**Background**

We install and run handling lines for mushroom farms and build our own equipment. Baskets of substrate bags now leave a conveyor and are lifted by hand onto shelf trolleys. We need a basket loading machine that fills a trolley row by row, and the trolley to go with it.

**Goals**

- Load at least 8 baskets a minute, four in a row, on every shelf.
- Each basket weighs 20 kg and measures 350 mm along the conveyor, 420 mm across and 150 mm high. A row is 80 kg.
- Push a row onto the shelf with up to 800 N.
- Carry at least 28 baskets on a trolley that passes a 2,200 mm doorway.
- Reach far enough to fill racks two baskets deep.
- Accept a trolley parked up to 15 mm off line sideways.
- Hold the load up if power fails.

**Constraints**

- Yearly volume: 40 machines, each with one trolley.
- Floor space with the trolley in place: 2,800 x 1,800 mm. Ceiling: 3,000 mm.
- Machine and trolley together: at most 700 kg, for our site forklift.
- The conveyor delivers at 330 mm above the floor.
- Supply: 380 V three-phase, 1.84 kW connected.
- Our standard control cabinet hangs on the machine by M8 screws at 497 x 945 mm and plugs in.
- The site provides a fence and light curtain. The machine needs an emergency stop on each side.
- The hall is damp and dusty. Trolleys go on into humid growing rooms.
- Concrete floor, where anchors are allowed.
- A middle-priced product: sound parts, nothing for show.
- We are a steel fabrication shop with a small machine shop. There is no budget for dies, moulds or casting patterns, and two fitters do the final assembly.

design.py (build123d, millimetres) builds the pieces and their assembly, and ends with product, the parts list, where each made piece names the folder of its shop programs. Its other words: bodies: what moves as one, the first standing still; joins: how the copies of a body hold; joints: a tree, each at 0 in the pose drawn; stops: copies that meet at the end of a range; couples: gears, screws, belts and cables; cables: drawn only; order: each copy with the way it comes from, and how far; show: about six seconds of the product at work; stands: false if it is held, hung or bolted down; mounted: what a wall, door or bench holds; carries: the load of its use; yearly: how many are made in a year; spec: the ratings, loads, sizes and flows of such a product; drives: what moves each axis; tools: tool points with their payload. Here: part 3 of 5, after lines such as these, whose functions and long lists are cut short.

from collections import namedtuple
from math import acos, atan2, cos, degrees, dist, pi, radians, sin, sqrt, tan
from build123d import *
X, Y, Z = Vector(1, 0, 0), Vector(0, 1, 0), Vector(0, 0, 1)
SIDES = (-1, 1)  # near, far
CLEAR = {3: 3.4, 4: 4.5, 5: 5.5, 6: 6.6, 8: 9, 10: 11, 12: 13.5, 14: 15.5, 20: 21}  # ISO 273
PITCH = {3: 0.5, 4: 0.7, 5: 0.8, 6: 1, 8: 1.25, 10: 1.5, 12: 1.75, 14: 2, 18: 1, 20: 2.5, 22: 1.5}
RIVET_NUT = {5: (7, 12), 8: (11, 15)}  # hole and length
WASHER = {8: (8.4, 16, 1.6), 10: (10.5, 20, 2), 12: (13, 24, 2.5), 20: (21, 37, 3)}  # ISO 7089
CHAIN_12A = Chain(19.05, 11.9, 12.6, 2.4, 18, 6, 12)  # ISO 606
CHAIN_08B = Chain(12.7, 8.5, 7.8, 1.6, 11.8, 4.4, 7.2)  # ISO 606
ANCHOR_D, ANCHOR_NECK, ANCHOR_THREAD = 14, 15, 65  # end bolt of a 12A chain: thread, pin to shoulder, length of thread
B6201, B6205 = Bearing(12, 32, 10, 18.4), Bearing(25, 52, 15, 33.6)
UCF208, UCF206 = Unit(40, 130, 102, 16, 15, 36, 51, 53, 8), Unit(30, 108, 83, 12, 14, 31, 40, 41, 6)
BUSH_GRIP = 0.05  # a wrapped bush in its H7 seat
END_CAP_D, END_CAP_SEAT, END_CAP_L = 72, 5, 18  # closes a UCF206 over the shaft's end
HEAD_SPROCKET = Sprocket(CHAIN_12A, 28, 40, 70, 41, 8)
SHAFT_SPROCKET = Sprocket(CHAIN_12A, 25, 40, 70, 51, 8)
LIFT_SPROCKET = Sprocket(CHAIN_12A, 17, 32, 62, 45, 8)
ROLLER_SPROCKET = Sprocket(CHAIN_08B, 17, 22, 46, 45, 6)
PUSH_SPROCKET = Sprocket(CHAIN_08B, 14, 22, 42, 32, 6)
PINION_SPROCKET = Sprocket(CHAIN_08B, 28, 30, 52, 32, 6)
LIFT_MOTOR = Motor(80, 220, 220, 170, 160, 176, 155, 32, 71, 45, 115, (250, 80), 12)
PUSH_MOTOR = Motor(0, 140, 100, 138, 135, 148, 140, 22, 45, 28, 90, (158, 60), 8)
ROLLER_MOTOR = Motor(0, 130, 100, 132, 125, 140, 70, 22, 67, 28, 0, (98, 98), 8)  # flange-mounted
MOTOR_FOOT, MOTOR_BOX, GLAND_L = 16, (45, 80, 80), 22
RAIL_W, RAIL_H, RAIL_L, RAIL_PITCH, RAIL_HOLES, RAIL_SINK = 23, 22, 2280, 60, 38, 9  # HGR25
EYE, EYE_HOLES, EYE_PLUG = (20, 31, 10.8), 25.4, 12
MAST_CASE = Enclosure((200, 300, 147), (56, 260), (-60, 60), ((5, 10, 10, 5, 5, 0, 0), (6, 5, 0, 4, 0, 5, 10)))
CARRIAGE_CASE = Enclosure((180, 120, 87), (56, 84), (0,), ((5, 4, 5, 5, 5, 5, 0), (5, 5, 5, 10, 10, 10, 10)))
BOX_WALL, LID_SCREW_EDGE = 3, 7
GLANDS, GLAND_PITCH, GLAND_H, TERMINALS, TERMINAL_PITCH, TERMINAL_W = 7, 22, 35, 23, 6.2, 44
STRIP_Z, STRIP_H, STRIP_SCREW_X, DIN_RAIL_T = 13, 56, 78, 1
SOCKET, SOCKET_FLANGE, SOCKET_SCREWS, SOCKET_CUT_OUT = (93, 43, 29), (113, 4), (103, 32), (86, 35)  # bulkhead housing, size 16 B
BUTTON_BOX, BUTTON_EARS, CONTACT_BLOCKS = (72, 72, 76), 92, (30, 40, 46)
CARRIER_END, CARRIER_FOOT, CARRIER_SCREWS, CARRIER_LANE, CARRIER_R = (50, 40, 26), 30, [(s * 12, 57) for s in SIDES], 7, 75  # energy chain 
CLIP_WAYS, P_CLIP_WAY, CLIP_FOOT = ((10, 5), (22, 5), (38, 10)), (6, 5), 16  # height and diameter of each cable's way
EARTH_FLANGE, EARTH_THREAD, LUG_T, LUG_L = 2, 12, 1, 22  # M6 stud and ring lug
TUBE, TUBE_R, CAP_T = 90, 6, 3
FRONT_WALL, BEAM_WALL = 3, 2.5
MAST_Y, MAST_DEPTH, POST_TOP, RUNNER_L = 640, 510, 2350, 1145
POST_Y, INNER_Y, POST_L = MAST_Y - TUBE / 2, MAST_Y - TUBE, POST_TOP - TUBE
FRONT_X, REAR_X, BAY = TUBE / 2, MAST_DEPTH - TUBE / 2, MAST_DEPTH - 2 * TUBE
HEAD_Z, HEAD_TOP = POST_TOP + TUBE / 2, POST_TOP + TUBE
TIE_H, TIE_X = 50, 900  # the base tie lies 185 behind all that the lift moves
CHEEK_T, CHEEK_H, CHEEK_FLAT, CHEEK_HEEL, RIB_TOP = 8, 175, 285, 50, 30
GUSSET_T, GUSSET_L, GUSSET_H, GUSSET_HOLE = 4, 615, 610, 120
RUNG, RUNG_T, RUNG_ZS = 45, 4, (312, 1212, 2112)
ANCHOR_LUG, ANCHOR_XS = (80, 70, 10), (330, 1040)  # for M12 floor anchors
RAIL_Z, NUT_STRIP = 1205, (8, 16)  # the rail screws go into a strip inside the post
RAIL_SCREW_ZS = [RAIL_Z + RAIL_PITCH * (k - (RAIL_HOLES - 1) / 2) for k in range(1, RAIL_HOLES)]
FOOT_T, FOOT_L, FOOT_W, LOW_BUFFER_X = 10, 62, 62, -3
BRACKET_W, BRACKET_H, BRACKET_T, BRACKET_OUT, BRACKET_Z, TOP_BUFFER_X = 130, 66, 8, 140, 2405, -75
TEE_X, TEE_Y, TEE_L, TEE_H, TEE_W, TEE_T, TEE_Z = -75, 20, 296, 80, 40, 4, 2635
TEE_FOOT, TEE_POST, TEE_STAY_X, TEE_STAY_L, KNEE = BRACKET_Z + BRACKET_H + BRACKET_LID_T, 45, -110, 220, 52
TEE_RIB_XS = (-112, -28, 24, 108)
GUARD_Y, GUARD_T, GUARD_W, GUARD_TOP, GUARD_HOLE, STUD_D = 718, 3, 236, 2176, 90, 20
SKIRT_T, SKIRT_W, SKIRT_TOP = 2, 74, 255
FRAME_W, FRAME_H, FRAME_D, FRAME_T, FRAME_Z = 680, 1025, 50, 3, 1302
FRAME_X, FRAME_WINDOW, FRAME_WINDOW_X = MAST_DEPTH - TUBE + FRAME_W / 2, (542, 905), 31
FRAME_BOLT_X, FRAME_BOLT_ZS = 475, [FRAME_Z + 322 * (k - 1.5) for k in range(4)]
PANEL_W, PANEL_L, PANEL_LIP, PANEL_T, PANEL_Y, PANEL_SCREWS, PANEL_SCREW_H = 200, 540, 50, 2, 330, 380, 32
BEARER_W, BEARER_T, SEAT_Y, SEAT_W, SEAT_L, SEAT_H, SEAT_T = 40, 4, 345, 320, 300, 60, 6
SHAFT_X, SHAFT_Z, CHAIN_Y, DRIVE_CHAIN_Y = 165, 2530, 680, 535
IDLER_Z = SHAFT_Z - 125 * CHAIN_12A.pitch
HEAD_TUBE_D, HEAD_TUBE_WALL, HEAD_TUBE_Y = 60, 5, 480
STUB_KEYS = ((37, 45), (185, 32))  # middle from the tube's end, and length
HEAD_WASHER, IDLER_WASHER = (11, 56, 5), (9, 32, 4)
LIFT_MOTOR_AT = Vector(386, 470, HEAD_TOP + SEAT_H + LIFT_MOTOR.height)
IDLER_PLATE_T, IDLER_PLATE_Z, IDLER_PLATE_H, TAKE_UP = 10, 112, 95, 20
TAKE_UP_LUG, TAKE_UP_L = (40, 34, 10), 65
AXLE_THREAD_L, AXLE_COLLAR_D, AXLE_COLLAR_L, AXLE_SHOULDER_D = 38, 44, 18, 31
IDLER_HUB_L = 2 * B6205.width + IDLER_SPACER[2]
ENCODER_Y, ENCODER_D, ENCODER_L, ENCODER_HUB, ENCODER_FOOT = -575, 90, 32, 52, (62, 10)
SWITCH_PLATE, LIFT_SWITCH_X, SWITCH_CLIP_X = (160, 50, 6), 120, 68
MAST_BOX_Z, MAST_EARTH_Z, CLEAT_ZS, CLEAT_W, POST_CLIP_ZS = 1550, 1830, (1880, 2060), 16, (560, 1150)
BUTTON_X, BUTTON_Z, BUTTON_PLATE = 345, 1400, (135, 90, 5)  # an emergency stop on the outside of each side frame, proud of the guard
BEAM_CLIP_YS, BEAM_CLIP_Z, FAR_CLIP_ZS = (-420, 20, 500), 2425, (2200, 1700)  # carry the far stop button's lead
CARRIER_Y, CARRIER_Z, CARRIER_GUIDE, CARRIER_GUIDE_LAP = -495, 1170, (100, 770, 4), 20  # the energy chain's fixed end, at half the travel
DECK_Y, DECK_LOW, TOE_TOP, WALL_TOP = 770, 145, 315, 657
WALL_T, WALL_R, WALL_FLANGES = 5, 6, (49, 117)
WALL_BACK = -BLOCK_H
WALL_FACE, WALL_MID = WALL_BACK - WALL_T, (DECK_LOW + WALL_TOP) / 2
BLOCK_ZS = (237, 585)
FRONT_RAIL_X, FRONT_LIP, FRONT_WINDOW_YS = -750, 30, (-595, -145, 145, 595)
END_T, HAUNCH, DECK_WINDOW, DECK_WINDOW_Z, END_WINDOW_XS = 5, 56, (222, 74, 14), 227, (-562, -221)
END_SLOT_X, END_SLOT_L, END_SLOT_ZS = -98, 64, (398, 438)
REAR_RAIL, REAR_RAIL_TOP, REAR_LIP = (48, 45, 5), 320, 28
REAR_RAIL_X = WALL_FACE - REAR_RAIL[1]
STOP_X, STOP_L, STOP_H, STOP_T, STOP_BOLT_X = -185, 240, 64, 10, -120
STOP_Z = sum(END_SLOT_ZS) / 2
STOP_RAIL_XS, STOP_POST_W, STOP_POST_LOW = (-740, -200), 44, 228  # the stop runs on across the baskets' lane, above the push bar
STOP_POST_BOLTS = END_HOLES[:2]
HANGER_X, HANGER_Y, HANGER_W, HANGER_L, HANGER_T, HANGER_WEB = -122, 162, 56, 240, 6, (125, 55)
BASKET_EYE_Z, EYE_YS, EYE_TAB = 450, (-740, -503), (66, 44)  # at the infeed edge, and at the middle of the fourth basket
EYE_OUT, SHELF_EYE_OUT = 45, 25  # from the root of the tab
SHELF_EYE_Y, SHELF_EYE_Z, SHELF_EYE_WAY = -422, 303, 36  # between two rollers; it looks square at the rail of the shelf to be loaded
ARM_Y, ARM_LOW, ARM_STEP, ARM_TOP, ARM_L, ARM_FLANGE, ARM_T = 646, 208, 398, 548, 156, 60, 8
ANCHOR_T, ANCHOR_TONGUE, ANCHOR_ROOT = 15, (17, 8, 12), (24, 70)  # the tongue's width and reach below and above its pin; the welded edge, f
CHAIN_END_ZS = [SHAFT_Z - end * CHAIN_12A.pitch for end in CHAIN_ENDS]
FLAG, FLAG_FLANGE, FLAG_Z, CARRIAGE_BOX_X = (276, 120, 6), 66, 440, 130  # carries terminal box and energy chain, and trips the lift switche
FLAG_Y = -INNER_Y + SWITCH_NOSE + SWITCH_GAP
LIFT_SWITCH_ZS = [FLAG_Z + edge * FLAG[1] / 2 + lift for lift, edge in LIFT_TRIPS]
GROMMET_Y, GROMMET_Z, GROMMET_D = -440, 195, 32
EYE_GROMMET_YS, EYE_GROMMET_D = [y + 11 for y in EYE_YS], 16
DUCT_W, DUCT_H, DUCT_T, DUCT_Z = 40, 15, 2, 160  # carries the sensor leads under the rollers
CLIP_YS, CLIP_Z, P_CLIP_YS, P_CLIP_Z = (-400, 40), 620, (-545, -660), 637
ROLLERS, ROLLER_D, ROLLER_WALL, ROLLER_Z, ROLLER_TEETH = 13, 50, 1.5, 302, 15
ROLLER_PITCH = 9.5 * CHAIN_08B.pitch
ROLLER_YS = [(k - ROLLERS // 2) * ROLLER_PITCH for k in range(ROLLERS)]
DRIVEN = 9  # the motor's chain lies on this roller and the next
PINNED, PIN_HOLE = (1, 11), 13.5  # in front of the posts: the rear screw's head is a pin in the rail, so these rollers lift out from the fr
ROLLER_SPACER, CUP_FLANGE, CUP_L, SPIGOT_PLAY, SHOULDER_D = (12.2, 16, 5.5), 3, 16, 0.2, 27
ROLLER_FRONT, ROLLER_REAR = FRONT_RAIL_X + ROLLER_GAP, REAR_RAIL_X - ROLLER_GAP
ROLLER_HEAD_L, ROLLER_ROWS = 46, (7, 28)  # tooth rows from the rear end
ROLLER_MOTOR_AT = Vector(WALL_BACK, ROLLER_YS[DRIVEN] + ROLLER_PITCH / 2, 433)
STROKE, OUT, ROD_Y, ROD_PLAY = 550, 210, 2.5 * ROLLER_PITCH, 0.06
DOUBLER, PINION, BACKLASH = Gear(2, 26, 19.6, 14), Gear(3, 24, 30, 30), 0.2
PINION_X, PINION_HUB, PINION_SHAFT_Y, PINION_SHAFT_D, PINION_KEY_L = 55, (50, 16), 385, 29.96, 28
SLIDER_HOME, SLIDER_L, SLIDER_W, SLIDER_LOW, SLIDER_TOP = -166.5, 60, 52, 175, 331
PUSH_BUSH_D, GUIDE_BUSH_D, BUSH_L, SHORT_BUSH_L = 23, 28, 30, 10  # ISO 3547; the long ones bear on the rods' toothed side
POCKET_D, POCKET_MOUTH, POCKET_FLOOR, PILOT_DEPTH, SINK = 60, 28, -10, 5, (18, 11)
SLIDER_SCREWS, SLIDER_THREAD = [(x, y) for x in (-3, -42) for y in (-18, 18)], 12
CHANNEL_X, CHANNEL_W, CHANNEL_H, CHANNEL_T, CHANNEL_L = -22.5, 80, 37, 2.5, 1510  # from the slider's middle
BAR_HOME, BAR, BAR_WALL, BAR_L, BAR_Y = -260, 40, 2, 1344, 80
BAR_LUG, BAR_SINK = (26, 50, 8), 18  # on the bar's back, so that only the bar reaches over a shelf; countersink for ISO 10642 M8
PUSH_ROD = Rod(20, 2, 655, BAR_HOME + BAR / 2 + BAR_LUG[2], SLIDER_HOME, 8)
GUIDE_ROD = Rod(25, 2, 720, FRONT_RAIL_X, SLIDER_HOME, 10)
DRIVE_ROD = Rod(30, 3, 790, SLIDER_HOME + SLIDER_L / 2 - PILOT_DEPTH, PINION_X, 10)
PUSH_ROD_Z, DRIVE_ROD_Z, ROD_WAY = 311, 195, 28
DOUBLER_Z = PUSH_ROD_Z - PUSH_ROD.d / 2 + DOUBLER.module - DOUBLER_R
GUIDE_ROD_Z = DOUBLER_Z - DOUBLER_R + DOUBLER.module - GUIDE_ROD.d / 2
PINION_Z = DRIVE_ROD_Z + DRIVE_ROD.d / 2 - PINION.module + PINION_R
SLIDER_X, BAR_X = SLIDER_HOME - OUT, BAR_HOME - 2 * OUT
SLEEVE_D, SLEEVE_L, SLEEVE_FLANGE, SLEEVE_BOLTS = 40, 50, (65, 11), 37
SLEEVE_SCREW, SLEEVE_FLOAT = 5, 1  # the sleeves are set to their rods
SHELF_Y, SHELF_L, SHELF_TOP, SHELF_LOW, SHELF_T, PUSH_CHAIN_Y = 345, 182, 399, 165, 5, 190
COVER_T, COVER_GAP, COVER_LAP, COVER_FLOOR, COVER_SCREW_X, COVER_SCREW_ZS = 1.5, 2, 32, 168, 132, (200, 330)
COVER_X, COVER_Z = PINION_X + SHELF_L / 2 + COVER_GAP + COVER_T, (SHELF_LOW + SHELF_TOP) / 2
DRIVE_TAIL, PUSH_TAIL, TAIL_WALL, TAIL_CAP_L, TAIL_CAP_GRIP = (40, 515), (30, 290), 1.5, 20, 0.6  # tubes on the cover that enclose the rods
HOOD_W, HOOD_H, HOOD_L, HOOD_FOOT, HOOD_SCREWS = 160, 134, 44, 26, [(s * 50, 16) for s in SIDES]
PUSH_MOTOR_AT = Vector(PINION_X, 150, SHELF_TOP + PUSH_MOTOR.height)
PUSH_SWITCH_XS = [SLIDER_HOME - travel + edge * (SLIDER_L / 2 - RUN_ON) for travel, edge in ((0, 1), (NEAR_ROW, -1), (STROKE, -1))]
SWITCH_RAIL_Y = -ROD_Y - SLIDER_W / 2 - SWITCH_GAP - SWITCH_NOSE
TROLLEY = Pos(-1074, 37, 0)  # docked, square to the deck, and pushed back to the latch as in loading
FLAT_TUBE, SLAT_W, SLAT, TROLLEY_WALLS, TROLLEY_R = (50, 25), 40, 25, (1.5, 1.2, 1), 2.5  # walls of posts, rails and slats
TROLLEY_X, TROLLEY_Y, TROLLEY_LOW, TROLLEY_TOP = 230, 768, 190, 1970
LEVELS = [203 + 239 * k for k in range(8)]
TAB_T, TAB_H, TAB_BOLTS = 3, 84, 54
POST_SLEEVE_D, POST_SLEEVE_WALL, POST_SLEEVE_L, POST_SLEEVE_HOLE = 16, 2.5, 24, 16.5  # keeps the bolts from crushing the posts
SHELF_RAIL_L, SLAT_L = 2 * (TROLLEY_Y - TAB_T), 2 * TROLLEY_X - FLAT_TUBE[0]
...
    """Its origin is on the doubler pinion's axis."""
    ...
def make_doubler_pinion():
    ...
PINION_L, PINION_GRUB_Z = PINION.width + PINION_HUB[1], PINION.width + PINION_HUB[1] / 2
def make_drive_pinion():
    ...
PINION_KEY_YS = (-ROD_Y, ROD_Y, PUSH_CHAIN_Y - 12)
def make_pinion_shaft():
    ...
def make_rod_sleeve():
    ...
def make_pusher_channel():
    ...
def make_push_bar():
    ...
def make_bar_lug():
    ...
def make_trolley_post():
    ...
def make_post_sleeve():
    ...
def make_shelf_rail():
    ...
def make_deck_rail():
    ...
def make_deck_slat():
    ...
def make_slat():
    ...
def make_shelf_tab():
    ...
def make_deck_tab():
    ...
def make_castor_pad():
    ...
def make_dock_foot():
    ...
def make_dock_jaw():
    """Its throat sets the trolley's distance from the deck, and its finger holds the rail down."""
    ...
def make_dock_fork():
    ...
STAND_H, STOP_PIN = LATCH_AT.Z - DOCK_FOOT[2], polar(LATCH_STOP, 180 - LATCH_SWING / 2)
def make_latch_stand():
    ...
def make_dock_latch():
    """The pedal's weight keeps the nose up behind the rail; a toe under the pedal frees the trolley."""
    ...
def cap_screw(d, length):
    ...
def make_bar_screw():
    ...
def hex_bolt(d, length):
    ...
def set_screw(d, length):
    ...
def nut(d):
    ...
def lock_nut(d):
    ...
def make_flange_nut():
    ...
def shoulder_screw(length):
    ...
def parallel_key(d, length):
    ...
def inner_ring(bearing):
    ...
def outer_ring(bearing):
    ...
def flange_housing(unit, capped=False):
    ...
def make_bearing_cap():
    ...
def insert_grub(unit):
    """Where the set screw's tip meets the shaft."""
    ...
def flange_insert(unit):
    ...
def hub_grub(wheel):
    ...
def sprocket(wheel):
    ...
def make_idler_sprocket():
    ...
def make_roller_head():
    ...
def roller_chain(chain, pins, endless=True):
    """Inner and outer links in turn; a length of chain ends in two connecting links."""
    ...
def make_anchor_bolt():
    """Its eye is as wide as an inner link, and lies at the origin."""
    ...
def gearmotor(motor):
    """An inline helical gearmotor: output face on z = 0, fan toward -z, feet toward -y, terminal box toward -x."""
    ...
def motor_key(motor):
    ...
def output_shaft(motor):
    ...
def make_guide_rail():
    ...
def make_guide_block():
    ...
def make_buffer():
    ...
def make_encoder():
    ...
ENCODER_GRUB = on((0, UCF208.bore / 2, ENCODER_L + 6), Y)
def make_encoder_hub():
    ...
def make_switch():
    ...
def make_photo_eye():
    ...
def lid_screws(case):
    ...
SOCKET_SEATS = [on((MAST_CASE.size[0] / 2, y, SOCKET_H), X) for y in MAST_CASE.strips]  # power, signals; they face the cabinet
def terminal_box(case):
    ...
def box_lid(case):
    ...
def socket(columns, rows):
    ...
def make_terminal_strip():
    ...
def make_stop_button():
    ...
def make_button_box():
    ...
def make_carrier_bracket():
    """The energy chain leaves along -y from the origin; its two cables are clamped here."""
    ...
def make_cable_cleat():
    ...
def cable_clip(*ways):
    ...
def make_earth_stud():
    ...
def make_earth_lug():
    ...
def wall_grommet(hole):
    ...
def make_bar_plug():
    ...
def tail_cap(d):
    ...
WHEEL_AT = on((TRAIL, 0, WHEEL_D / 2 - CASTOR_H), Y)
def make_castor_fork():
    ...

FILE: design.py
def make_castor_plate():
    with BuildPart() as plate:
        with BuildSketch():
            RectangleRounded(*CASTOR_PLATE[:2], 10)
            with Locations(four(*CASTOR_BOLTS)):
                Circle(CLEAR[10] / 2, mode=Mode.SUBTRACT)
        extrude(amount=-CASTOR_PLATE[2])
    return plate.part


def make_castor_wheel():
    with BuildPart() as wheel:
        Cylinder(WHEEL_D / 2, WHEEL_W)
        fillet(wheel.edges().filter_by(GeomType.CIRCLE), 8)
        for s in SIDES:
            extrude(Pos(0, 0, s * WHEEL_W / 2) * ring_section(36, WHEEL_D - 44), -s * 8, mode=Mode.SUBTRACT)
        Cylinder(14, WHEEL_W + 7.8)
        Hole(6.05)
    return wheel.part


# ================================================================ places of the assemblies
STUBS = [on((SHAFT_X, s * HEAD_TUBE_Y, SHAFT_Z), Y * s) for s in SIDES]
HEAD_BEARINGS = [on((SHAFT_X, s * (MAST_Y - CHEEK_T), SHAFT_Z), Y * -s) for s in SIDES]
HEAD_WHEELS = [on((SHAFT_X, s * CHAIN_Y, SHAFT_Z), Y * -s) for s in SIDES]
SHAFT_WHEEL = on((SHAFT_X, DRIVE_CHAIN_Y, SHAFT_Z), -Y)
ENCODER_AT = on((SHAFT_X, ENCODER_Y, SHAFT_Z), Y)
IDLERS = [on((SHAFT_X, s * MAST_Y, IDLER_Z), Y * s) for s in SIDES]
IDLER_BEARINGS = [place * Pos(0, 0, AXLE_SEAT + z) for place in IDLERS for z in (0, IDLER_HUB_L - B6205.width)]
LIFT_CASE, LIFT_OUTPUT = on(LIFT_MOTOR_AT, Y, -X), on(LIFT_MOTOR_AT, Y, clocked(HEAD_SEATS[1]))
LIFT_WHEEL = on((LIFT_MOTOR_AT.X, DRIVE_CHAIN_Y, LIFT_MOTOR_AT.Z), -Y, clocked(HEAD_SEATS[1]))
PUSH_CASE, PUSH_OUTPUT = on(PUSH_MOTOR_AT, Y, -X), on(PUSH_MOTOR_AT, Y, clocked(PUSH_SEATS[1]))
PUSH_WHEEL = on((PINION_X, PUSH_CHAIN_Y, PUSH_MOTOR_AT.Z), -Y, clocked(PUSH_SEATS[1]))
ROLLER_CASE, ROLLER_OUTPUT = on(ROLLER_MOTOR_AT, -X, -Z), on(ROLLER_MOTOR_AT, -X, clocked(FEED_SEATS[2], Y))
ROLLER_WHEEL = on((ROLLER_REAR - ROLLER_ROWS[0], ROLLER_MOTOR_AT.Y, ROLLER_MOTOR_AT.Z), X, clocked(FEED_SEATS[2], Y))
PINION_SHAFT = on((PINION_X, 0, PINION_Z), Y, clocked(PINION_TURN))
PINION_WHEEL = on((PINION_X, PUSH_CHAIN_Y, PINION_Z), -Y, clocked(PINION_TURN))
PINIONS = [on((PINION_X, s * (ROD_Y + PINION.width / 2), PINION_Z), Y * -s, clocked(PINION_TURN)) for s in SIDES]
PINION_BEARINGS = [on((PINION_X, s * SHELF_Y, PINION_Z), Y * s, Z * s) for s in SIDES]
DOUBLERS = [on((SLIDER_X, s * ROD_Y, DOUBLER_Z), Y, clocked(DOUBLER_TURN)) for s in SIDES]
ROLLER_BEARINGS = [on((x, y, ROLLER_Z), X) for y in ROLLER_YS for x in (ROLLER_FRONT, ROLLER_REAR - B6201.width)]
LOOPS = [k for k in range(ROLLERS - 1) if k != DRIVEN]
MAST_BOX = on((REAR_X, -INNER_Y, MAST_BOX_Z), Y)
CARRIAGE_BOX = on((CARRIAGE_BOX_X, FLAG_Y + FLAG[2], FLAG_Z), Y)

LIFT_SWITCHES = [on((LIFT_SWITCH_X, -INNER_Y, z), -Y) for z in LIFT_SWITCH_ZS]
PUSH_SWITCHES = [on((x, SWITCH_RAIL_Y, DRIVE_ROD_Z), -Y) for x in PUSH_SWITCH_XS]
EYES = [on((HANGER_X, HANGER_Y + HANGER_T / 2, BASKET_EYE_Z), Y),  # deck loaded, shelf present, basket count, row complete
        on((FRONT_RAIL_X + SHELF_EYE_OUT, SHELF_EYE_Y, SHELF_EYE_Z)),
        *[on((WALL_FACE - EYE_OUT, y, BASKET_EYE_Z), Y) for y in EYE_YS]]
BOXES = ((MAST_BOX, MAST_CASE), (CARRIAGE_BOX, CARRIAGE_CASE))
STRIPS = [place * Pos(0, y, STRIP_Z) for place, case in BOXES for y in case.strips]
SOCKETS = [MAST_BOX * seat for seat in SOCKET_SEATS]
BUTTONS = [on((BUTTON_X, s * MAST_Y, BUTTON_Z), Y * s) for s in SIDES]
CARRIER_ENDS = [on((MAST_DEPTH - TUBE - CARRIER_GUIDE[2], CARRIER_Y, CARRIER_Z), -X, -Y), on((WALL_BACK + FLAG[0], CARRIER_Y, CARRIER_END_Z), X)]
BUSH_SEATS = [[on((SLIDER_X + x, s * ROD_Y, DOUBLER_Z + z), X * -end) for s in SIDES] for _, z, ends in SLIDER_BORES for end, x in zip(SIDES, ends)]
JAWS = [TROLLEY * Pos(THROAT_X + JAW_BACK, s * JAW_Y) for s in SIDES]
LATCH = on(LATCH_AT + Y * LATCH_T / 2, -Y)
CLIPS = [*[on((WALL_BACK, y, CLIP_Z), X, Z) for y in CLIP_YS], Pos(REAR_X + CLIP_FOOT, HEAD_CLIP_Y, HEAD_TOP)]
WALL_P_CLIPS = [on((WALL_BACK, y, P_CLIP_Z), X, Z) for y in P_CLIP_YS]
SWITCH_CLIPS = [on((LIFT_SWITCH_X + SWITCH_CLIP_X, -INNER_Y, z), -Y, Z) for z in LIFT_SWITCH_ZS]
BEAM_CLIPS = [on((MAST_DEPTH, y, BEAM_CLIP_Z), X, Z) for y in BEAM_CLIP_YS]
FAR_CLIPS = [on((REAR_X, MAST_Y, z), Y) for z in FAR_CLIP_ZS]
TUBE_CLIPS = [*[on((REAR_X + s * GLAND_PITCH / 2, -INNER_Y, z), Y, X * -s) for z in POST_CLIP_ZS for s in SIDES], *BEAM_CLIPS, *FAR_CLIPS]
EARTHS = [on((REAR_X, EARTH_FLANGE - INNER_Y, MAST_EARTH_Z), Y, -Z), on((0, FLAG_Y + FLAG[2] + EARTH_FLANGE, FLAG_Z), Y, -Z)]
SMALL_RIVET_NUTS = [on((SHAFT_X + ENCODER_FOOT[0], ENCODER_Y + ENCODER_FOOT[1], HEAD_TOP), -Z), on((REAR_X, HEAD_CLIP_Y, HEAD_TOP), -Z),
                    *[on((MAST_DEPTH, PANEL_Y + s * PANEL_SCREWS / 2, POST_TOP + PANEL_SCREW_H), -X) for s in SIDES],
                    *[on((REAR_X + x, -INNER_Y, z), -Y) for x, z in POST_NUTS],
                    *[place * on((-CLIP_FOOT, 0, 0), -Z) for place in BEAM_CLIPS + FAR_CLIPS]]
CASTORS = [TROLLEY * Pos(a * CASTOR_X, b * CASTOR_Y, CASTOR_H) for a, b in CORNERS]
FORKS = [place * Rot(0, 0, turn) for place, turn in zip(CASTORS, CASTOR_TURNS)]


def foot_bolts(at, motor, z):
    """Places of a gearmotor's four foot bolts, z above its seat."""
    return [Pos(at.X + x, at.Y - motor.gear_l / 2 + y, at.Z - motor.height + z) for x, y in four(*motor.feet)]


if __name__ == "__main__":
    def placed(piece, places):
        return [place * piece for place in places]

    UNDER = Rot(180, 0, 0)
    assembly = Compound(children=[
        *placed(make_runner(), [on((CAP_T, s * POST_Y, TUBE / 2), X) for s in SIDES]),  # Runner
        *placed(make_front_post(), [Pos(FRONT_X, s * POST_Y, TUBE) for s in SIDES]),  # Front post
        *placed(make_nut_strip(), [Pos(FRONT_WALL + NUT_STRIP[0] / 2, s * POST_Y, TUBE) for s in SIDES]),  # Nut strip
        Pos(REAR_X, -POST_Y, TUBE) * make_cabinet_post(),  # Cabinet post-1
        Pos(REAR_X, POST_Y, TUBE) * make_rear_post(),  # Rear post-1
        *placed(make_side_beam(), [on((CAP_T, s * POST_Y, HEAD_Z), X) for s in SIDES]),  # Side beam
        on((TIE_X, -INNER_Y, TIE_H / 2), Y) * make_base_tie(),  # Base tie-1
        on((FRONT_X, -INNER_Y, HEAD_Z), Y) * make_cross_beam(),  # Cross beam-1
        on((TUBE, 0, HEAD_Z), X) * make_middle_beam(),  # Middle beam-1
        on((REAR_X, -INNER_Y, HEAD_Z), Y) * make_rear_beam(),  # Rear beam-1
        *placed(make_tube_cap(), [on((x, s * POST_Y, z), X) for z, end in ((TUBE / 2, RUNNER_L), (HEAD_Z, MAST_DEPTH)) for s in SIDES for x in (0, end - CAP_T)]),  # Tube cap
        *placed(make_rung(), [on((MAST_DEPTH / 2 + s * BAY / 2, s * MAST_Y, z + RUNG / 2), X * -s, -Z) for s in SIDES for z in RUNG_ZS]),  # Rung
        *placed(make_guard_stud(), [on((SHAFT_X, s * MAST_Y, z), Y * s) for s in SIDES for z in RUNG_ZS]),  # Guard stud
        *placed(make_gusset(), [upright(MAST_DEPTH, s * POST_Y, TUBE, GUSSET_T) for s in SIDES]),  # Gusset
        *placed(make_cheek(), [upright(0, s * (MAST_Y - CHEEK_T / 2), HEAD_TOP, CHEEK_T) for s in SIDES]),  # Cheek
        *placed(make_cheek_rib(), [on((CHEEK_T * (1 + s) / 2, s * (MAST_Y - CHEEK_T), HEAD_TOP), X * -s, Y * -s) for s in SIDES]),  # Cheek rib
        *placed(make_idler_plate(), [upright(TUBE, s * (MAST_Y - IDLER_PLATE_T / 2), IDLER_PLATE_Z, IDLER_PLATE_T) for s in SIDES]),  # Idler plate
        *placed(make_take_up_lug(), [on((SHAFT_X, s * (MAST_Y - IDLER_PLATE_T), IDLER_PLATE_Z + IDLER_PLATE_H), Z, X * s) for s in SIDES]),  # Take up lug
        *placed(make_anchor_lug(), [on((x, s * INNER_Y, 0), Z, X * -s) for s in SIDES for x in ANCHOR_XS]),  # Anchor lug
        *placed(make_buffer_foot(), [Pos(LOW_BUFFER_X, s * (MAST_Y + FOOT_W / 2), 0) for s in SIDES]),  # Buffer foot
        *placed(make_switch_plate(), [place * Pos(0, 0, -SWITCH_PLATE[2]) for place in LIFT_SWITCHES]),  # Switch plate
        *placed(make_button_plate(), [upright(BUTTON_X, s * (MAST_Y - BUTTON_PLATE[2] / 2), BUTTON_Z, BUTTON_PLATE[2]) for s in SIDES]),  # Button plate
        CARRIER_ENDS[0] * Pos(0, 0, -CARRIER_GUIDE[2]) * make_carrier_guide(),  # Carrier guide-1
        *placed(make_motor_bearer(), [on((MAST_DEPTH / 2 + s * BAY / 2, SEAT_Y + s * (SEAT_W / 2 + 10), HEAD_Z), X * -s, -Z) for s in SIDES]),  # Motor bearer
        on((LIFT_MOTOR_AT.X, SEAT_Y, HEAD_TOP + SEAT_H), -Z, Y) * make_motor_seat(),  # Motor seat-1
        on((0, 0, BRACKET_Z), Z, -Y) * make_buffer_bracket(),  # Buffer bracket-1
        Pos((TUBE - BRACKET_OUT) / 2, 0, BRACKET_Z + BRACKET_H) * make_bracket_lid(),  # Bracket lid-1
        Pos(TEE_X, TEE_Y - TEE_POST / 2, TEE_FOOT) * make_tee_post(),  # Tee post-1
        Pos(TEE_STAY_X, TEE_Y + TEE_POST / 2, TEE_FOOT) * make_tee_stay(),  # Tee stay-1
        on((TEE_X - TEE_L / 2, TEE_Y, TEE_Z + TEE_H / 2), X, Z) * make_tee_beam(),  # Tee beam-1
        *placed(make_tee_rib(), [on((TEE_X + x, TEE_Y - TEE_T, TEE_Z + TEE_H / 2), X) for x in TEE_RIB_XS]),  # Tee rib
        *placed(make_tee_knee(), [on((TEE_X + s * TEE_POST / 2, TEE_Y - TEE_POST / 2 + s * TEE_T / 2, TEE_Z), Y * -s, X * s) for s in SIDES]),  # Tee knee
        *placed(make_buffer(), [*[Pos(LOW_BUFFER_X, s * (MAST_Y + FOOT_W / 2), FOOT_T) for s in SIDES], on((TOP_BUFFER_X, 0, BRACKET_Z), -Z)]),  # Buffer
        *placed(make_guide_rail(), [on((0, s * POST_Y, RAIL_Z), -X) for s in SIDES]),  # Guide rail
        *placed(cap_screw(6, 25), [on((RAIL_SINK - RAIL_H, s * POST_Y, z), -X) for s in SIDES for z in RAIL_SCREW_ZS]),  # Rail screw
        *placed(make_guard(), [upright(SHAFT_X, s * (GUARD_Y + GUARD_T / 2), IDLER_Z, GUARD_T) for s in SIDES]),  # Guard
        *placed(make_guard_skirt(), [upright(SHAFT_X, s * (GUARD_Y - SKIRT_W / 2), IDLER_Z, SKIRT_W) for s in SIDES]),  # Guard skirt
        *placed(spacer(*WASHER[10], edge=0), [on((SHAFT_X, s * (GUARD_Y + GUARD_T), z), Y * s) for s in SIDES for z in RUNG_ZS]),  # Guard washer
        *placed(cap_screw(10, 20), [on((SHAFT_X, s * (GUARD_Y + GUARD_T + WASHER[10][2]), z), Y * s) for s in SIDES for z in RUNG_ZS]),  # Guard screw
        Pos(MAST_DEPTH + PANEL_W / 2, PANEL_Y, POST_TOP) * make_head_panel(),  # Head panel-1
        *placed(cap_screw(5, 12), [on((MAST_DEPTH + PANEL_T, PANEL_Y + s * PANEL_SCREWS / 2, POST_TOP + PANEL_SCREW_H), X) for s in SIDES]),  # Panel screw
        on((FRAME_X, -MAST_Y, FRAME_Z), -Y) * make_cabinet_frame(),  # Cabinet frame-1
        *placed(spacer(8, *RIVET_NUT[8], edge=0), [on((FRAME_BOLT_X, -MAST_Y, z), Y) for z in FRAME_BOLT_ZS]),  # Rivet nut
        *placed(spacer(5, *RIVET_NUT[5], edge=0), SMALL_RIVET_NUTS),  # Small rivet nut
        *placed(cap_screw(8, 20), [on((FRAME_BOLT_X, -MAST_Y - FRAME_T, z), -Y) for z in FRAME_BOLT_ZS]),  # Frame screw

        on((SHAFT_X, -HEAD_TUBE_Y, SHAFT_Z), Y) * make_head_tube(),  # Head tube-1
        *placed(make_shaft_stub(), STUBS),  # Shaft stub
        *placed(parallel_key(40, STUB_KEYS[1][1]), [place * key_seat(40, STUB_KEYS[1][0]).location for place in STUBS]),  # Head key
        STUBS[1] * key_seat(40, STUB_KEYS[0][0]).location * parallel_key(40, STUB_KEYS[0][1]),  # Shaft key-1
        *placed(flange_housing(UCF208), HEAD_BEARINGS),  # Head bearing
        *placed(flange_insert(UCF208), HEAD_BEARINGS),  # Head bearing ring
        *placed(set_screw(8, 8), [place * insert_grub(UCF208) * Pos(0, 0, 8) for place in HEAD_BEARINGS]),  # Head ring screw
        *placed(hex_bolt(14, 45), [place * Pos(x, y, -CHEEK_T) * UNDER for place in HEAD_BEARINGS for x, y in four(UCF208.bolts)]),  # Head bearing bolt
        *placed(lock_nut(14), [place * Pos(x, y, UCF208.flange) for place in HEAD_BEARINGS for x, y in four(UCF208.bolts)]),  # Head bearing nut
        *placed(sprocket(HEAD_SPROCKET), HEAD_WHEELS),  # Head sprocket
        *placed(make_head_washer(), [on((SHAFT_X, s * (CHAIN_Y + CHAIN_12A.tooth / 2), SHAFT_Z), Y * s) for s in SIDES]),  # Head washer
        *placed(cap_screw(10, 25), [on((SHAFT_X, s * (CHAIN_Y + CHAIN_12A.tooth / 2 + HEAD_WASHER[2]), SHAFT_Z), Y * s) for s in SIDES]),  # Head screw
        SHAFT_WHEEL * sprocket(SHAFT_SPROCKET),  # Shaft sprocket-1
        ENCODER_AT * make_encoder(),  # Encoder-1
        ENCODER_AT * make_encoder_hub(),  # Encoder hub-1
        ENCODER_AT * ENCODER_GRUB * Pos(0, 0, 6) * set_screw(6, 6),  # Encoder set screw-1
        Pos(SHAFT_X + ENCODER_FOOT[0], ENCODER_Y + ENCODER_FOOT[1], HEAD_TOP + 2) * cap_screw(5, 12),  # Tether screw-1
        LIFT_CASE * gearmotor(LIFT_MOTOR),  # Lift gearmotor-1
        LIFT_OUTPUT * output_shaft(LIFT_MOTOR),  # Lift output shaft-1
        LIFT_OUTPUT * motor_key(LIFT_MOTOR).location * parallel_key(LIFT_MOTOR.shaft_d, LIFT_MOTOR.key_l),  # Lift key-1
        LIFT_WHEEL * sprocket(LIFT_SPROCKET),  # Lift motor sprocket-1
        LIFT_OUTPUT * Pos(0, 0, LIFT_MOTOR.shaft_l) * make_head_washer(),  # Head washer-3
        LIFT_OUTPUT * Pos(0, 0, LIFT_MOTOR.shaft_l + HEAD_WASHER[2]) * cap_screw(10, 25),  # Head screw-3
        *placed(set_screw(8, 16), [place * hub_grub(wheel) * Pos(0, 0, 16) for place, wheel in ((SHAFT_WHEEL, SHAFT_SPROCKET), (LIFT_WHEEL, LIFT_SPROCKET))]),  # Large hub screw
        *placed(set_screw(8, 16), [place * hub_grub(HEAD_SPROCKET) * Pos(0, 0, 16) for place in HEAD_WHEELS]),  # Large hub screw
        *placed(hex_bolt(12, 45), foot_bolts(LIFT_MOTOR_AT, LIFT_MOTOR, MOTOR_FOOT)),  # Lift motor bolt
        *placed(spacer(*WASHER[12], edge=0), foot_bolts(LIFT_MOTOR_AT, LIFT_MOTOR, -SEAT_T - WASHER[12][2])),  # Lift motor washer
        *placed(lock_nut(12), [place * UNDER for place in foot_bolts(LIFT_MOTOR_AT, LIFT_MOTOR, -SEAT_T - WASHER[12][2])]),  # Lift motor nut
        SHAFT_WHEEL * roller_chain(CHAIN_12A, HEAD_PINS),  # Head chain-1
        *placed(roller_chain(CHAIN_12A, LIFT_PINS, endless=False), [on((SHAFT_X, s * CHAIN_Y, SHAFT_Z), -Y) for s in SIDES]),  # Lift chain
        *placed(make_idler_axle(), IDLERS),  # Idler axle
        *placed(spacer(*WASHER[20], edge=0), [place * Pos(0, 0, -IDLER_PLATE_T) * UNDER for place in IDLERS]),  # Axle washer
        *placed(nut(20), [place * Pos(0, 0, -IDLER_PLATE_T - WASHER[20][2]) * UNDER for place in IDLERS]),  # Axle nut
        *placed(make_idler_sprocket(), [place * Pos(0, 0, CHAIN_Y - MAST_Y) for place in IDLERS]),  # Idler sprocket
        *placed(inner_ring(B6205), IDLER_BEARINGS),  # Idler inner ring
        *placed(outer_ring(B6205), IDLER_BEARINGS),  # Idler outer ring
        *placed(make_idler_spacer(), [place * Pos(0, 0, AXLE_SEAT + B6205.width) for place in IDLERS]),  # Idler spacer
        *placed(make_idler_washer(), [place * Pos(0, 0, AXLE_SEAT + IDLER_HUB_L) for place in IDLERS]),  # Idler washer
        *placed(cap_screw(8, 20), [place * Pos(0, 0, AXLE_SEAT + IDLER_HUB_L + IDLER_WASHER[2]) for place in IDLERS]),  # Idler screw
        *placed(hex_bolt(10, TAKE_UP_L), [Pos(SHAFT_X, s * (MAST_Y + AXLE_COLLAR_L / 2), IDLER_Z + AXLE_COLLAR_D / 2 + TAKE_UP_L) for s in SIDES]),  # Take up screw
        *placed(nut(10), [Pos(SHAFT_X, s * (MAST_Y + AXLE_COLLAR_L / 2), IDLER_PLATE_Z + IDLER_PLATE_H + TAKE_UP_LUG[2]) for s in SIDES]),  # Jam nut

        on((WALL_BACK, 0, WALL_MID), -X, Z) * make_back_wall(),  # Back wall-1
        *placed(make_end_plate(), [upright(WALL_FACE, s * (DECK_Y - END_T / 2), DECK_LOW, END_T) for s in SIDES]),  # End plate
        on((FRONT_RAIL_X, 0, TOE_MID), -X, Z) * make_front_rail(),  # Front rail-1
        on((REAR_RAIL_X, 0, REAR_RAIL_TOP - REAR_RAIL[0] / 2), X, Z) * make_rear_rail(),  # Rear rail-1
        *placed(make_chain_guide(), [on((REAR_RAIL_X, s * ROD_Y, CHAIN_GUIDE_Z), -X, Z) for s in SIDES]),  # Chain guide
        on((WALL_BACK, -ARM_Y, ARM_Z), -Y, -Z) * make_anchor_arm(),  # Anchor arm-1
        on((WALL_BACK, ARM_Y, ARM_Z), Y, Z) * make_far_anchor_arm(),  # Far anchor arm-1
        on((PINION_X, 0, SHELF_TOP), -Z, Y) * make_drive_shelf(),  # Drive shelf-1
        on((WALL_BACK, FLAG_Y, FLAG_Z), Y) * make_flag_plate(),  # Flag plate-1
        on((FRONT_RAIL_X, SWITCH_RAIL_Y, DRIVE_ROD_Z), Y) * make_switch_rail(),  # Switch rail-1
        upright(HANGER_X, HANGER_Y, HANGER_TOP, HANGER_T) * make_sensor_hanger(),  # Sensor hanger-1
        on((HANGER_X - HANGER_W / 2, HANGER_Y + HANGER_T / 2, HANGER_TOP), X) * make_hanger_web(),  # Hanger web-1
        *placed(make_sensor_tab(), [EYES[1] * Pos(EYE_OUT - SHELF_EYE_OUT, 0, -HANGER_T), *[on(eye.position, -Y, -X) for eye in EYES[2:]]]),  # Sensor tab
        on((FRONT_RAIL_X, GROMMET_Y, DUCT_Z), X) * make_cable_duct(),  # Cable duct-1
        *placed(make_home_stop(), [on((WALL_FACE, s * ROD_Y, GUIDE_ROD_Z), -X) for s in SIDES]),  # Home stop
        on((STOP_X, DECK_Y, STOP_Z), Y) * make_end_stop(),  # End stop-1
        on((STOP_RAIL_XS[0], DECK_Y - BAR / 2, STOP_RAIL_Z), X) * make_stop_rail(),  # Stop rail-1
        upright(STOP_POST_BOLTS[0][0], DECK_Y + STOP_T / 2, STOP_POST_LOW, STOP_T) * make_stop_post(),  # Stop post-1
        *placed(cap_screw(8, 30), [on((x, DECK_Y + STOP_T, z), Y) for x, z in STOP_POST_BOLTS]),  # Stop post screw
        *placed(lock_nut(8), [on((x, BETWEEN_ENDS, z), -Y) for x, z in STOP_POST_BOLTS]),  # Stop post nut
        *placed(spacer(*WASHER[8], edge=0), [*[on((STOP_BOLT_X, BETWEEN_ENDS, z), -Y) for z in END_SLOT_ZS], *[on((WALL_FACE, y, z), -X) for y, z in FLANGE_SCREWS + BLOCK_SLOTS]]),  # Slot washer
        *placed(cap_screw(8, 16), [on((STOP_BOLT_X, BETWEEN_ENDS - WASHER[8][2], z), -Y) for z in END_SLOT_ZS]),  # Stop screw
        *placed(make_guide_block(), [on((0, s * POST_Y, z), -X) for s in SIDES for z in BLOCK_ZS]),  # Guide block
        *placed(cap_screw(8, 16), [on((WALL_FACE - (WASHER[8][2] if (y, z) in BLOCK_SLOTS else 0), y, z), -X) for y, z in BLOCK_SCREWS]),  # Block screw
        *placed(make_anchor_block(), [on((STRAND_X - s * ANCHOR_T / 2, s * CHAIN_Y, CHAIN_END_ZS[1]), X * s, Y * s) for s in SIDES]),  # Anchor block
        *placed(make_anchor_bolt(), [Pos(STRAND_X, s * CHAIN_Y, CHAIN_END_ZS[0]) for s in SIDES]),  # Anchor bolt
        *placed(lock_nut(ANCHOR_D), [Pos(STRAND_X, s * CHAIN_Y, ARM_TOP - ARM_T) * UNDER for s in SIDES]),  # Anchor nut

        *placed(make_roller_tube(), [on((ROLLER_FRONT + CUP_FLANGE, y, ROLLER_Z), X) for y in ROLLER_YS]),  # Roller tube
        *placed(make_roller_cup(), [on((ROLLER_FRONT, y, ROLLER_Z), -X) for y in ROLLER_YS]),  # Roller cup
        *placed(make_roller_head(), [on((ROLLER_REAR, y, ROLLER_Z), X, Z if k % 2 else -Z) for k, y in enumerate(ROLLER_YS)]),  # Roller head
        *placed(make_roller_axle(), [on((FRONT_RAIL_X, y, ROLLER_Z), X) for y in ROLLER_YS]),  # Roller axle
        *placed(make_distance_tube(), [on((ROLLER_FRONT + B6201.width, y, ROLLER_Z), X) for y in ROLLER_YS]),  # Distance tube
        *placed(inner_ring(B6201), ROLLER_BEARINGS),  # Roller inner ring
        *placed(outer_ring(B6201), ROLLER_BEARINGS),  # Roller outer ring
        *placed(make_roller_spacer(), [on((x, y, ROLLER_Z), X) for y in ROLLER_YS for x in (ROLLER_FRONT - ROLLER_SPACER[2], ROLLER_REAR)]),  # Roller spacer
        *placed(cap_screw(8, 20), [on((FRONT_RAIL_X - WALL_T, y, ROLLER_Z), -X) for y in ROLLER_YS]),  # Axle screw
        *placed(cap_screw(8, 20), [on((REAR_RAIL_X + (0 if k in PINNED else REAR_RAIL[2]), y, ROLLER_Z), X) for k, y in enumerate(ROLLER_YS)]),  # Axle screw
        *placed(roller_chain(CHAIN_08B, LOOP_PINS), [on((ROLLER_REAR - ROLLER_ROWS[1 - k % 2], ROLLER_YS[k] + ROLLER_PITCH / 2, ROLLER_Z), *((X, Y) if k % 2 else (-X, -Y))) for k in LOOPS]),  # Roller chain
        on((ROLLER_REAR - ROLLER_ROWS[0], ROLLER_MOTOR_AT.Y, ROLLER_Z), X) * roller_chain(CHAIN_08B, FEED_PINS),  # Roller drive chain-1
        ROLLER_CASE * gearmotor(ROLLER_MOTOR),  # Roller gearmotor-1
        ROLLER_OUTPUT * output_shaft(ROLLER_MOTOR),  # Roller output shaft-1
        ROLLER_WHEEL * sprocket(ROLLER_SPROCKET),  # Roller motor sprocket-1
        *placed(cap_screw(8, 20), [on((WALL_FACE - WASHER[8][2], y, z), -X) for y, z in FLANGE_SCREWS]),  # Roller motor screw

        PUSH_CASE * gearmotor(PUSH_MOTOR),  # Pusher gearmotor-1
        PUSH_OUTPUT * output_shaft(PUSH_MOTOR),  # Pusher output shaft-1
        *placed(parallel_key(PUSH_MOTOR.shaft_d, PUSH_MOTOR.key_l), [ROLLER_OUTPUT * motor_key(ROLLER_MOTOR).location, PUSH_OUTPUT * motor_key(PUSH_MOTOR).location]),  # Motor key
        PUSH_WHEEL * sprocket(PUSH_SPROCKET),  # Pusher motor sprocket-1
        *placed(cap_screw(8, 35), foot_bolts(PUSH_MOTOR_AT, PUSH_MOTOR, MOTOR_FOOT)),  # Pusher motor bolt
        *placed(lock_nut(8), [place * UNDER for place in foot_bolts(PUSH_MOTOR_AT, PUSH_MOTOR, -SHELF_T)]),  # Pusher motor nut
        on((PINION_X, PUSH_CHAIN_Y, PINION_Z), -Y) * roller_chain(CHAIN_08B, PUSH_PINS),  # Pusher chain-1
        PINION_SHAFT * make_pinion_shaft(),  # Pinion shaft-1
        PINION_WHEEL * sprocket(PINION_SPROCKET),  # Pinion shaft sprocket-1
        *placed(parallel_key(PINION.bore, PINION_KEY_L), [PINION_SHAFT * key_seat(PINION.bore, y).location for y in PINION_KEY_YS]),  # Pinion key
        *placed(make_drive_pinion(), PINIONS),  # Drive pinion
        *placed(set_screw(6, 10), [place * hub_grub(wheel) * Pos(0, 0, 10) for place, wheel in ((ROLLER_WHEEL, ROLLER_SPROCKET), (PUSH_WHEEL, PUSH_SPROCKET), (PINION_WHEEL, PINION_SPROCKET))]),  # Hub screw
        *placed(set_screw(6, 10), [place * on((0, PINION_SHAFT_D / 2 + 10, PINION_GRUB_Z), Y) for place in PINIONS]),  # Hub screw
        *placed(flange_housing(UCF206, capped=True), PINION_BEARINGS),  # Pinion bearing
        *placed(make_bearing_cap(), [place * Pos(0, 0, UCF206.boss - END_CAP_SEAT) for place in PINION_BEARINGS]),  # Bearing cap
        *placed(flange_insert(UCF206), PINION_BEARINGS),  # Pinion bearing ring
        *placed(set_screw(6, 6), [place * insert_grub(UCF206) * Pos(0, 0, 6) for place in PINION_BEARINGS]),  # Pinion ring screw
        *placed(hex_bolt(10, 35), [place * Pos(x, y, UCF206.flange) for place in PINION_BEARINGS for x, y in four(UCF206.bolts)]),  # Pinion bearing bolt
        *placed(lock_nut(10), [place * Pos(x, y, -SHELF_T) * UNDER for place in PINION_BEARINGS for x, y in four(UCF206.bolts)]),  # Pinion bearing nut
        on((COVER_X, 0, COVER_Z), -X, Z) * make_drive_cover(),  # Drive cover-1
        *placed(make_drive_tail_tube(), [on((COVER_X, s * ROD_Y, DRIVE_ROD_Z), X) for s in SIDES]),  # Drive tail tube
        *placed(make_push_tail_tube(), [on((COVER_X, s * ROD_Y, PUSH_ROD_Z), X) for s in SIDES]),  # Push tail tube
        *placed(tail_cap(DRIVE_TAIL[0]), [on((COVER_X + DRIVE_TAIL[1], s * ROD_Y, DRIVE_ROD_Z), X) for s in SIDES]),  # Drive tail cap
        *placed(tail_cap(PUSH_TAIL[0]), [on((COVER_X + PUSH_TAIL[1], s * ROD_Y, PUSH_ROD_Z), X) for s in SIDES]),  # Push tail cap
        on((PINION_X, PUSH_CHAIN_Y, SHELF_TOP + HOOD_H), -Z) * make_hood_band(),  # Hood band-1
        on((PINION_X, PUSH_CHAIN_Y + HOOD_L / 2, SHELF_TOP + HOOD_H / 2), Y, Z) * make_hood_back(),  # Hood back-1
        on((PINION_X, PUSH_CHAIN_Y - HOOD_L / 2, SHELF_TOP), -Y) * make_hood_front(),  # Hood front-1
        *placed(cap_screw(5, 8), [on((COVER_SCREW_X, s * (SHELF_Y + COVER_T), z), Y * s) for s in SIDES for z in COVER_SCREW_ZS]),  # Cover screw
        *placed(cap_screw(5, 8), [Pos(PINION_X + x, PUSH_CHAIN_Y + HOOD_L / 2 + out, SHELF_TOP + COVER_T) for x, out in HOOD_SCREWS]),  # Hood screw
        *placed(make_rod_sleeve(), [on((WALL_BACK, s * ROD_Y, DRIVE_ROD_Z), -X) for s in SIDES]),  # Rod sleeve
        *placed(cap_screw(SLEEVE_SCREW, 16), [on((WALL_BACK + SLEEVE_FLANGE[1], y, z), X) for y, z in SLEEVE_SCREWS]),  # Sleeve screw
        *placed(make_guide_rod(), [Pos(GUIDE_ROD.front, s * ROD_Y, GUIDE_ROD_Z) for s in SIDES]),  # Guide rod
        *placed(cap_screw(10, 25), [on((FRONT_RAIL_X - WALL_T, s * ROD_Y, GUIDE_ROD_Z), -X) for s in SIDES]),  # Guide rod screw
        *placed(make_drive_rod(), [Pos(DRIVE_ROD.front - OUT, s * ROD_Y, DRIVE_ROD_Z) for s in SIDES]),  # Drive rod
        *placed(make_slider(), [Pos(SLIDER_X, s * ROD_Y, DOUBLER_Z) for s in SIDES]),  # Slider
        *placed(spacer(PUSH_ROD.d, PUSH_BUSH_D + BUSH_GRIP, BUSH_L), BUSH_SEATS[0]),  # Push bush
        *placed(spacer(PUSH_ROD.d, PUSH_BUSH_D + BUSH_GRIP, SHORT_BUSH_L), BUSH_SEATS[1]),  # Short push bush
        *placed(spacer(GUIDE_ROD.d, GUIDE_BUSH_D + BUSH_GRIP, SHORT_BUSH_L), BUSH_SEATS[2]),  # Short guide bush
        *placed(spacer(GUIDE_ROD.d, GUIDE_BUSH_D + BUSH_GRIP, BUSH_L), BUSH_SEATS[3]),  # Guide bush
        *placed(cap_screw(10, 60), [on((SLIDER_X - SLIDER_L / 2 + SINK[1], s * ROD_Y, DRIVE_ROD_Z), -X) for s in SIDES]),  # Drive rod screw
        *placed(make_doubler_pinion(), [place * Pos(0, 0, -DOUBLER.width / 2) for place in DOUBLERS]),  # Doubler pinion
        *placed(spacer(12, DOUBLER.bore + BUSH_GRIP, 15), [place * Pos(0, 0, -7.5) for place in DOUBLERS]),  # Doubler bush
        *placed(shoulder_screw(20), [place * Pos(0, 0, POCKET_FLOOR) for place in DOUBLERS]),  # Shoulder screw
        Pos(SLIDER_X + CHANNEL_X, 0, SLIDER_TOP) * make_pusher_channel(),  # Pusher channel-1
        *placed(cap_screw(6, 12), [Pos(SLIDER_X + x, s * ROD_Y + y, SLIDER_TOP + CHANNEL_T) for s in SIDES for x, y in SLIDER_SCREWS]),  # Channel screw
        *placed(make_push_rod(), [on((PUSH_ROD.front - 2 * OUT, s * ROD_Y, PUSH_ROD_Z), -Z) for s in SIDES]),  # Push rod
        on((BAR_X, BAR_Y - BAR_L / 2, SLIDER_TOP + BAR / 2), Y) * make_push_bar(),  # Push bar-1
        *placed(make_bar_lug(), [on((PUSH_ROD.front - 2 * OUT - BAR_LUG[2], s * ROD_Y, PUSH_ROD_Z), X) for s in SIDES]),  # Bar lug
        *placed(make_bar_screw(), [on((PUSH_ROD.front - 2 * OUT - BAR_LUG[2], s * ROD_Y, PUSH_ROD_Z), -X) for s in SIDES]),  # Bar screw
        *placed(make_bar_plug(), [on((BAR_X, BAR_Y + s * BAR_L / 2, SLIDER_TOP + BAR / 2), Y * s) for s in SIDES]),  # Bar plug
        *placed(make_bar_plug(), [on((x, DECK_Y - BAR / 2, STOP_RAIL_Z), X * s) for s, x in zip(SIDES, STOP_RAIL_XS)]),  # Bar plug

        MAST_BOX * terminal_box(MAST_CASE),  # Mast box-1
        MAST_BOX * Pos(0, 0, MAST_CASE.size[2]) * box_lid(MAST_CASE),  # Mast box lid-1
        SOCKETS[0] * socket(8, 2),  # Power socket-1
        SOCKETS[1] * socket(10, 4),  # Signal socket-1
        *placed(cap_screw(4, 16), [place * Pos(x, y, SOCKET_FLANGE[1]) for place in SOCKETS for x, y in four(*SOCKET_SCREWS)]),  # Socket screw
        *placed(nut(4), [place * Pos(x, y, -BOX_WALL) * UNDER for place in SOCKETS for x, y in four(*SOCKET_SCREWS)]),  # Socket nut
        *placed(make_button_box(), BUTTONS),  # Button box
        *placed(make_stop_button(), [place * Pos(0, 0, BUTTON_BOX[2]) for place in BUTTONS]),  # Stop button
        *placed(cap_screw(5, 8), [place * Pos(s * BUTTON_EARS / 2, 0, BOX_WALL) for place in BUTTONS for s in SIDES]),  # Button screw
        CARRIAGE_BOX * terminal_box(CARRIAGE_CASE),  # Carriage box-1
        CARRIAGE_BOX * Pos(0, 0, CARRIAGE_CASE.size[2]) * box_lid(CARRIAGE_CASE),  # Box lid-1
        *placed(make_terminal_strip(), STRIPS),  # Terminal strip
        *placed(cap_screw(4, 10), [place * Pos(s * STRIP_SCREW_X, 0, DIN_RAIL_T) for place in STRIPS for s in SIDES]),  # Strip screw
        *placed(cap_screw(5, 12), [MAST_BOX * Pos(x, y, BOX_WALL) for x, y in four(*MAST_CASE.screws)]),  # Mast box screw
        *placed(cap_screw(5, 8), [CARRIAGE_BOX * Pos(x, y, BOX_WALL) for x, y in four(*CARRIAGE_CASE.screws)]),  # Box screw
        *placed(cap_screw(4, 12), [place * Pos(x, y, case.size[2] + BOX_WALL) for place, case in BOXES for x, y in lid_screws(case)]),  # Lid screw
        *placed(make_carrier_bracket(), CARRIER_ENDS),  # Carrier bracket
        *placed(cap_screw(5, 8), [place * Pos(x, y, BOX_WALL) for place in CARRIER_ENDS for x, y in CARRIER_SCREWS]),  # Carrier screw
        *placed(make_switch(), LIFT_SWITCHES + PUSH_SWITCHES),  # Proximity switch
        *placed(make_photo_eye(), EYES),  # Photo eye
        *placed(cap_screw(3, 16), [place * Pos(0, s * EYE_HOLES / 2, EYE[2]) for place in EYES for s in SIDES]),  # Eye screw
        *placed(make_cable_cleat(), [on((REAR_X, -INNER_Y, z), Y) for z in CLEAT_ZS]),  # Cable cleat
        *placed(cap_screw(5, 12), [on((REAR_X + x, BOX_WALL - INNER_Y, z), Y) for x, z in CLEAT_SCREWS]),  # Cleat screw
        *placed(cable_clip(*CLIP_WAYS), CLIPS),  # Cable clip
        *placed(cable_clip(P_CLIP_WAY), WALL_P_CLIPS + SWITCH_CLIPS + TUBE_CLIPS),  # Lead clip
        *placed(cap_screw(5, 8), [place * Pos(-CLIP_FOOT, 0, BOX_WALL) for place in CLIPS[:-1] + WALL_P_CLIPS + SWITCH_CLIPS]),  # Clip screw
        *placed(cap_screw(5, 12), [place * Pos(-CLIP_FOOT, 0, BOX_WALL) for place in CLIPS[-1:] + TUBE_CLIPS]),  # Mast clip screw
        on((WALL_BACK, GROMMET_Y, GROMMET_Z), -X) * wall_grommet(GROMMET_D),  # Grommet-1
        *placed(wall_grommet(EYE_GROMMET_D), [on((WALL_BACK, y, BASKET_EYE_Z), -X) for y in EYE_GROMMET_YS]),  # Small grommet
        *placed(make_earth_stud(), EARTHS),  # Earth stud
        *placed(make_earth_lug(), EARTHS),  # Earth lug
        *placed(lock_nut(6), [place * Pos(0, 0, LUG_T) for place in EARTHS]),  # Earth nut

        *placed(make_dock_foot(), [*[place * Pos(-JAW_BASE / 2, 0) for place in JAWS], Pos(LATCH_AT.X - LATCH_STOP / 2, LATCH_AT.Y + (LATCH_T + STAND_T) / 2)]),  # Dock foot
        *placed(make_dock_jaw(), [place * upright(0, 0, DOCK_FOOT[2], JAW_T) for place in JAWS]),  # Dock jaw
        TROLLEY * Pos(THROAT_X, TROLLEY_Y + FLAT_TUBE[1] / 2, JAW_Z + JAW_H) * make_dock_fork(),  # Dock fork-1
        LATCH * Pos(0, 0, -STAND_T) * make_latch_stand(),  # Latch stand-1
        LATCH * Pos(0, 0, (LATCH_PIN[1] - LATCH_T) / 2) * make_dock_latch(),  # Dock latch-1
        *placed(shoulder_screw(LATCH_PIN[1]), [LATCH, LATCH * Pos(*STOP_PIN)]),  # Latch screw

        *placed(make_trolley_post(), [TROLLEY * on((a * TROLLEY_X, b * (TROLLEY_Y + FLAT_TUBE[1] / 2), TROLLEY_LOW), Z, X * b) for a, b in CORNERS]),  # Trolley post
        *placed(make_deck_rail(), [TROLLEY * on((a * TROLLEY_X, -SHELF_RAIL_L / 2, LEVELS[0]), Y) for a in SIDES]),  # Deck rail
        *placed(make_shelf_rail(), [TROLLEY * on((a * TROLLEY_X, -SHELF_RAIL_L / 2, z), Y) for z in LEVELS[1:] for a in SIDES]),  # Shelf rail
        *placed(make_deck_slat(), [TROLLEY * on((-SLAT_L / 2, y, LEVELS[0]), X) for y in DECK_SLAT_YS]),  # Deck slat
        *placed(make_slat(), [TROLLEY * on((-SLAT_L / 2, y, z), X) for z in LEVELS[1:] for y in SLAT_YS]),  # Slat
        *placed(make_deck_tab(), [TROLLEY * upright(a * TROLLEY_X, b * (TROLLEY_Y - TAB_T / 2), LEVELS[0], TAB_T) for a, b in CORNERS]),  # Deck tab
        *placed(make_shelf_tab(), [TROLLEY * upright(a * TROLLEY_X, b * (TROLLEY_Y - TAB_T / 2), z, TAB_T) for z in LEVELS[1:] for a, b in CORNERS]),  # Shelf tab
        *placed(hex_bolt(10, 45), [TROLLEY * on((a * TROLLEY_X, b * (TROLLEY_Y - TAB_T), z), Y * -b) for a, b in CORNERS for z in TROLLEY_BOLT_ZS]),  # Shelf bolt
        *placed(make_post_sleeve(), [TROLLEY * on((a * TROLLEY_X, b * (TROLLEY_Y + TROLLEY_WALLS[0]), z), Y * b) for a, b in CORNERS for z in TROLLEY_BOLT_ZS]),  # Post sleeve
        *placed(make_flange_nut(), [TROLLEY * on((a * TROLLEY_X, b * (TROLLEY_Y + TROLLEY_WALLS[0] + POST_SLEEVE_L), z), Y * b) for a, b in CORNERS for z in TROLLEY_BOLT_ZS]),  # Shelf nut
        *placed(make_castor_pad(), CASTORS),  # Castor pad
        *placed(make_castor_plate(), CASTORS),  # Castor plate
        *placed(make_castor_fork(), FORKS),  # Castor fork
        *placed(make_castor_wheel(), [place * WHEEL_AT for place in FORKS]),  # Castor wheel
        *placed(hex_bolt(10, 20), [place * Pos(x, y, CASTOR_PAD[2]) for place in CASTORS for x, y in four(*CASTOR_BOLTS)]),  # Castor bolt
        *placed(make_flange_nut(), [place * Pos(x, y, -CASTOR_PLATE[2]) * UNDER for place in CASTORS for x, y in four(*CASTOR_BOLTS)]),  # Castor nut
    ])


# ================================================================ the product
def each(name, *numbers):
    return [f"{name}-{n}" for n in numbers]


def run(name, first, last):
    return each(name, *range(first, last + 1))


def made(material, finish, *names):
    return {name: {"folder": name.lower().replace(" ", "_"), "material": material, "finish": finish} for name in names}


def standard(code, finish, *names):
    return {name: {"bought": code, "finish": finish} for name in names}


def bought(what, finish, grams, material="steel", threads=()):
    return {"bought": what, "finish": finish, "material": material, "grams": grams, **({"threads": list(threads)} if threads else {})}


def thread(d, start, end, male=False):
    return {"male": male, "d": d, "pitch": PITCH[d], "from": list(start), "to": list(end)}


def grub_thread(d, tip, outside):
    return thread(d, (0, outside / 2, tip.position.Z), tip.position)


def bought_sprocket(wheel, grams, finish="blackened steel"):
    size = "12A" if wheel.chain is CHAIN_12A else "08B"
    return bought(f"sprocket {size}-1, {wheel.teeth} hardened teeth, finished bore {wheel.bore} H7 with keyway", finish, grams,
                  threads=[grub_thread(wheel.grub, hub_grub(wheel), wheel.hub)] if wheel.grub else ())


def bought_chain(chain, links, ends=""):
    size, grams_a_link = ("12A", 28) if chain is CHAIN_12A else ("08B", 9)
    return bought(f"roller chain {size}-1, {links} links{ends}", "blackened steel", grams_a_link * links)


def bought_box(case, grams):
    w, h, d = case.size
    threads = [*[thread(4, (x, y, d), (x, y, d - 12)) for x, y in lid_screws(case)],
               *[thread(4, (s * STRIP_SCREW_X, y, STRIP_Z), (s * STRIP_SCREW_X, y, 2)) for y in case.strips for s in SIDES]]
    return bought(f"enclosure IP65 {w} x {h} x {d + BOX_WALL} with cable glands", "light grey plastic", grams, "PC V0", threads)


def bought_bush(rod, outside, length, grams):
    return bought(f"wrapped bronze bush with graphite pockets {rod.d} x {outside} x {length}", "bronze", grams, "bronze")


def welds(copy, *others):
    return [[other, copy, "weld"] for other in others]


def hinge(name, base, at, axis, body=None):
    return {"name": name, "type": "hinge", "on": base, "moves": body or name, "at": list(at), "axis": list(axis)}


def put(copies, way, travel):
    return {"put": [copies] if isinstance(copies, str) else copies, "from": list(way), "travel": travel}


def by_path(copies, *moves):
    return {"put": copies, "path": [list(move) for move in moves]}


def threaded(*copies):
    """Chains are led round their sprockets open, and closed with a connecting link."""
    return {"put": list(copies), "in_place": "threaded"}


def way(place, axis=Z):
    """A place's own axis, as a way in the product."""
    return (place * Pos(axis)).position - place.position
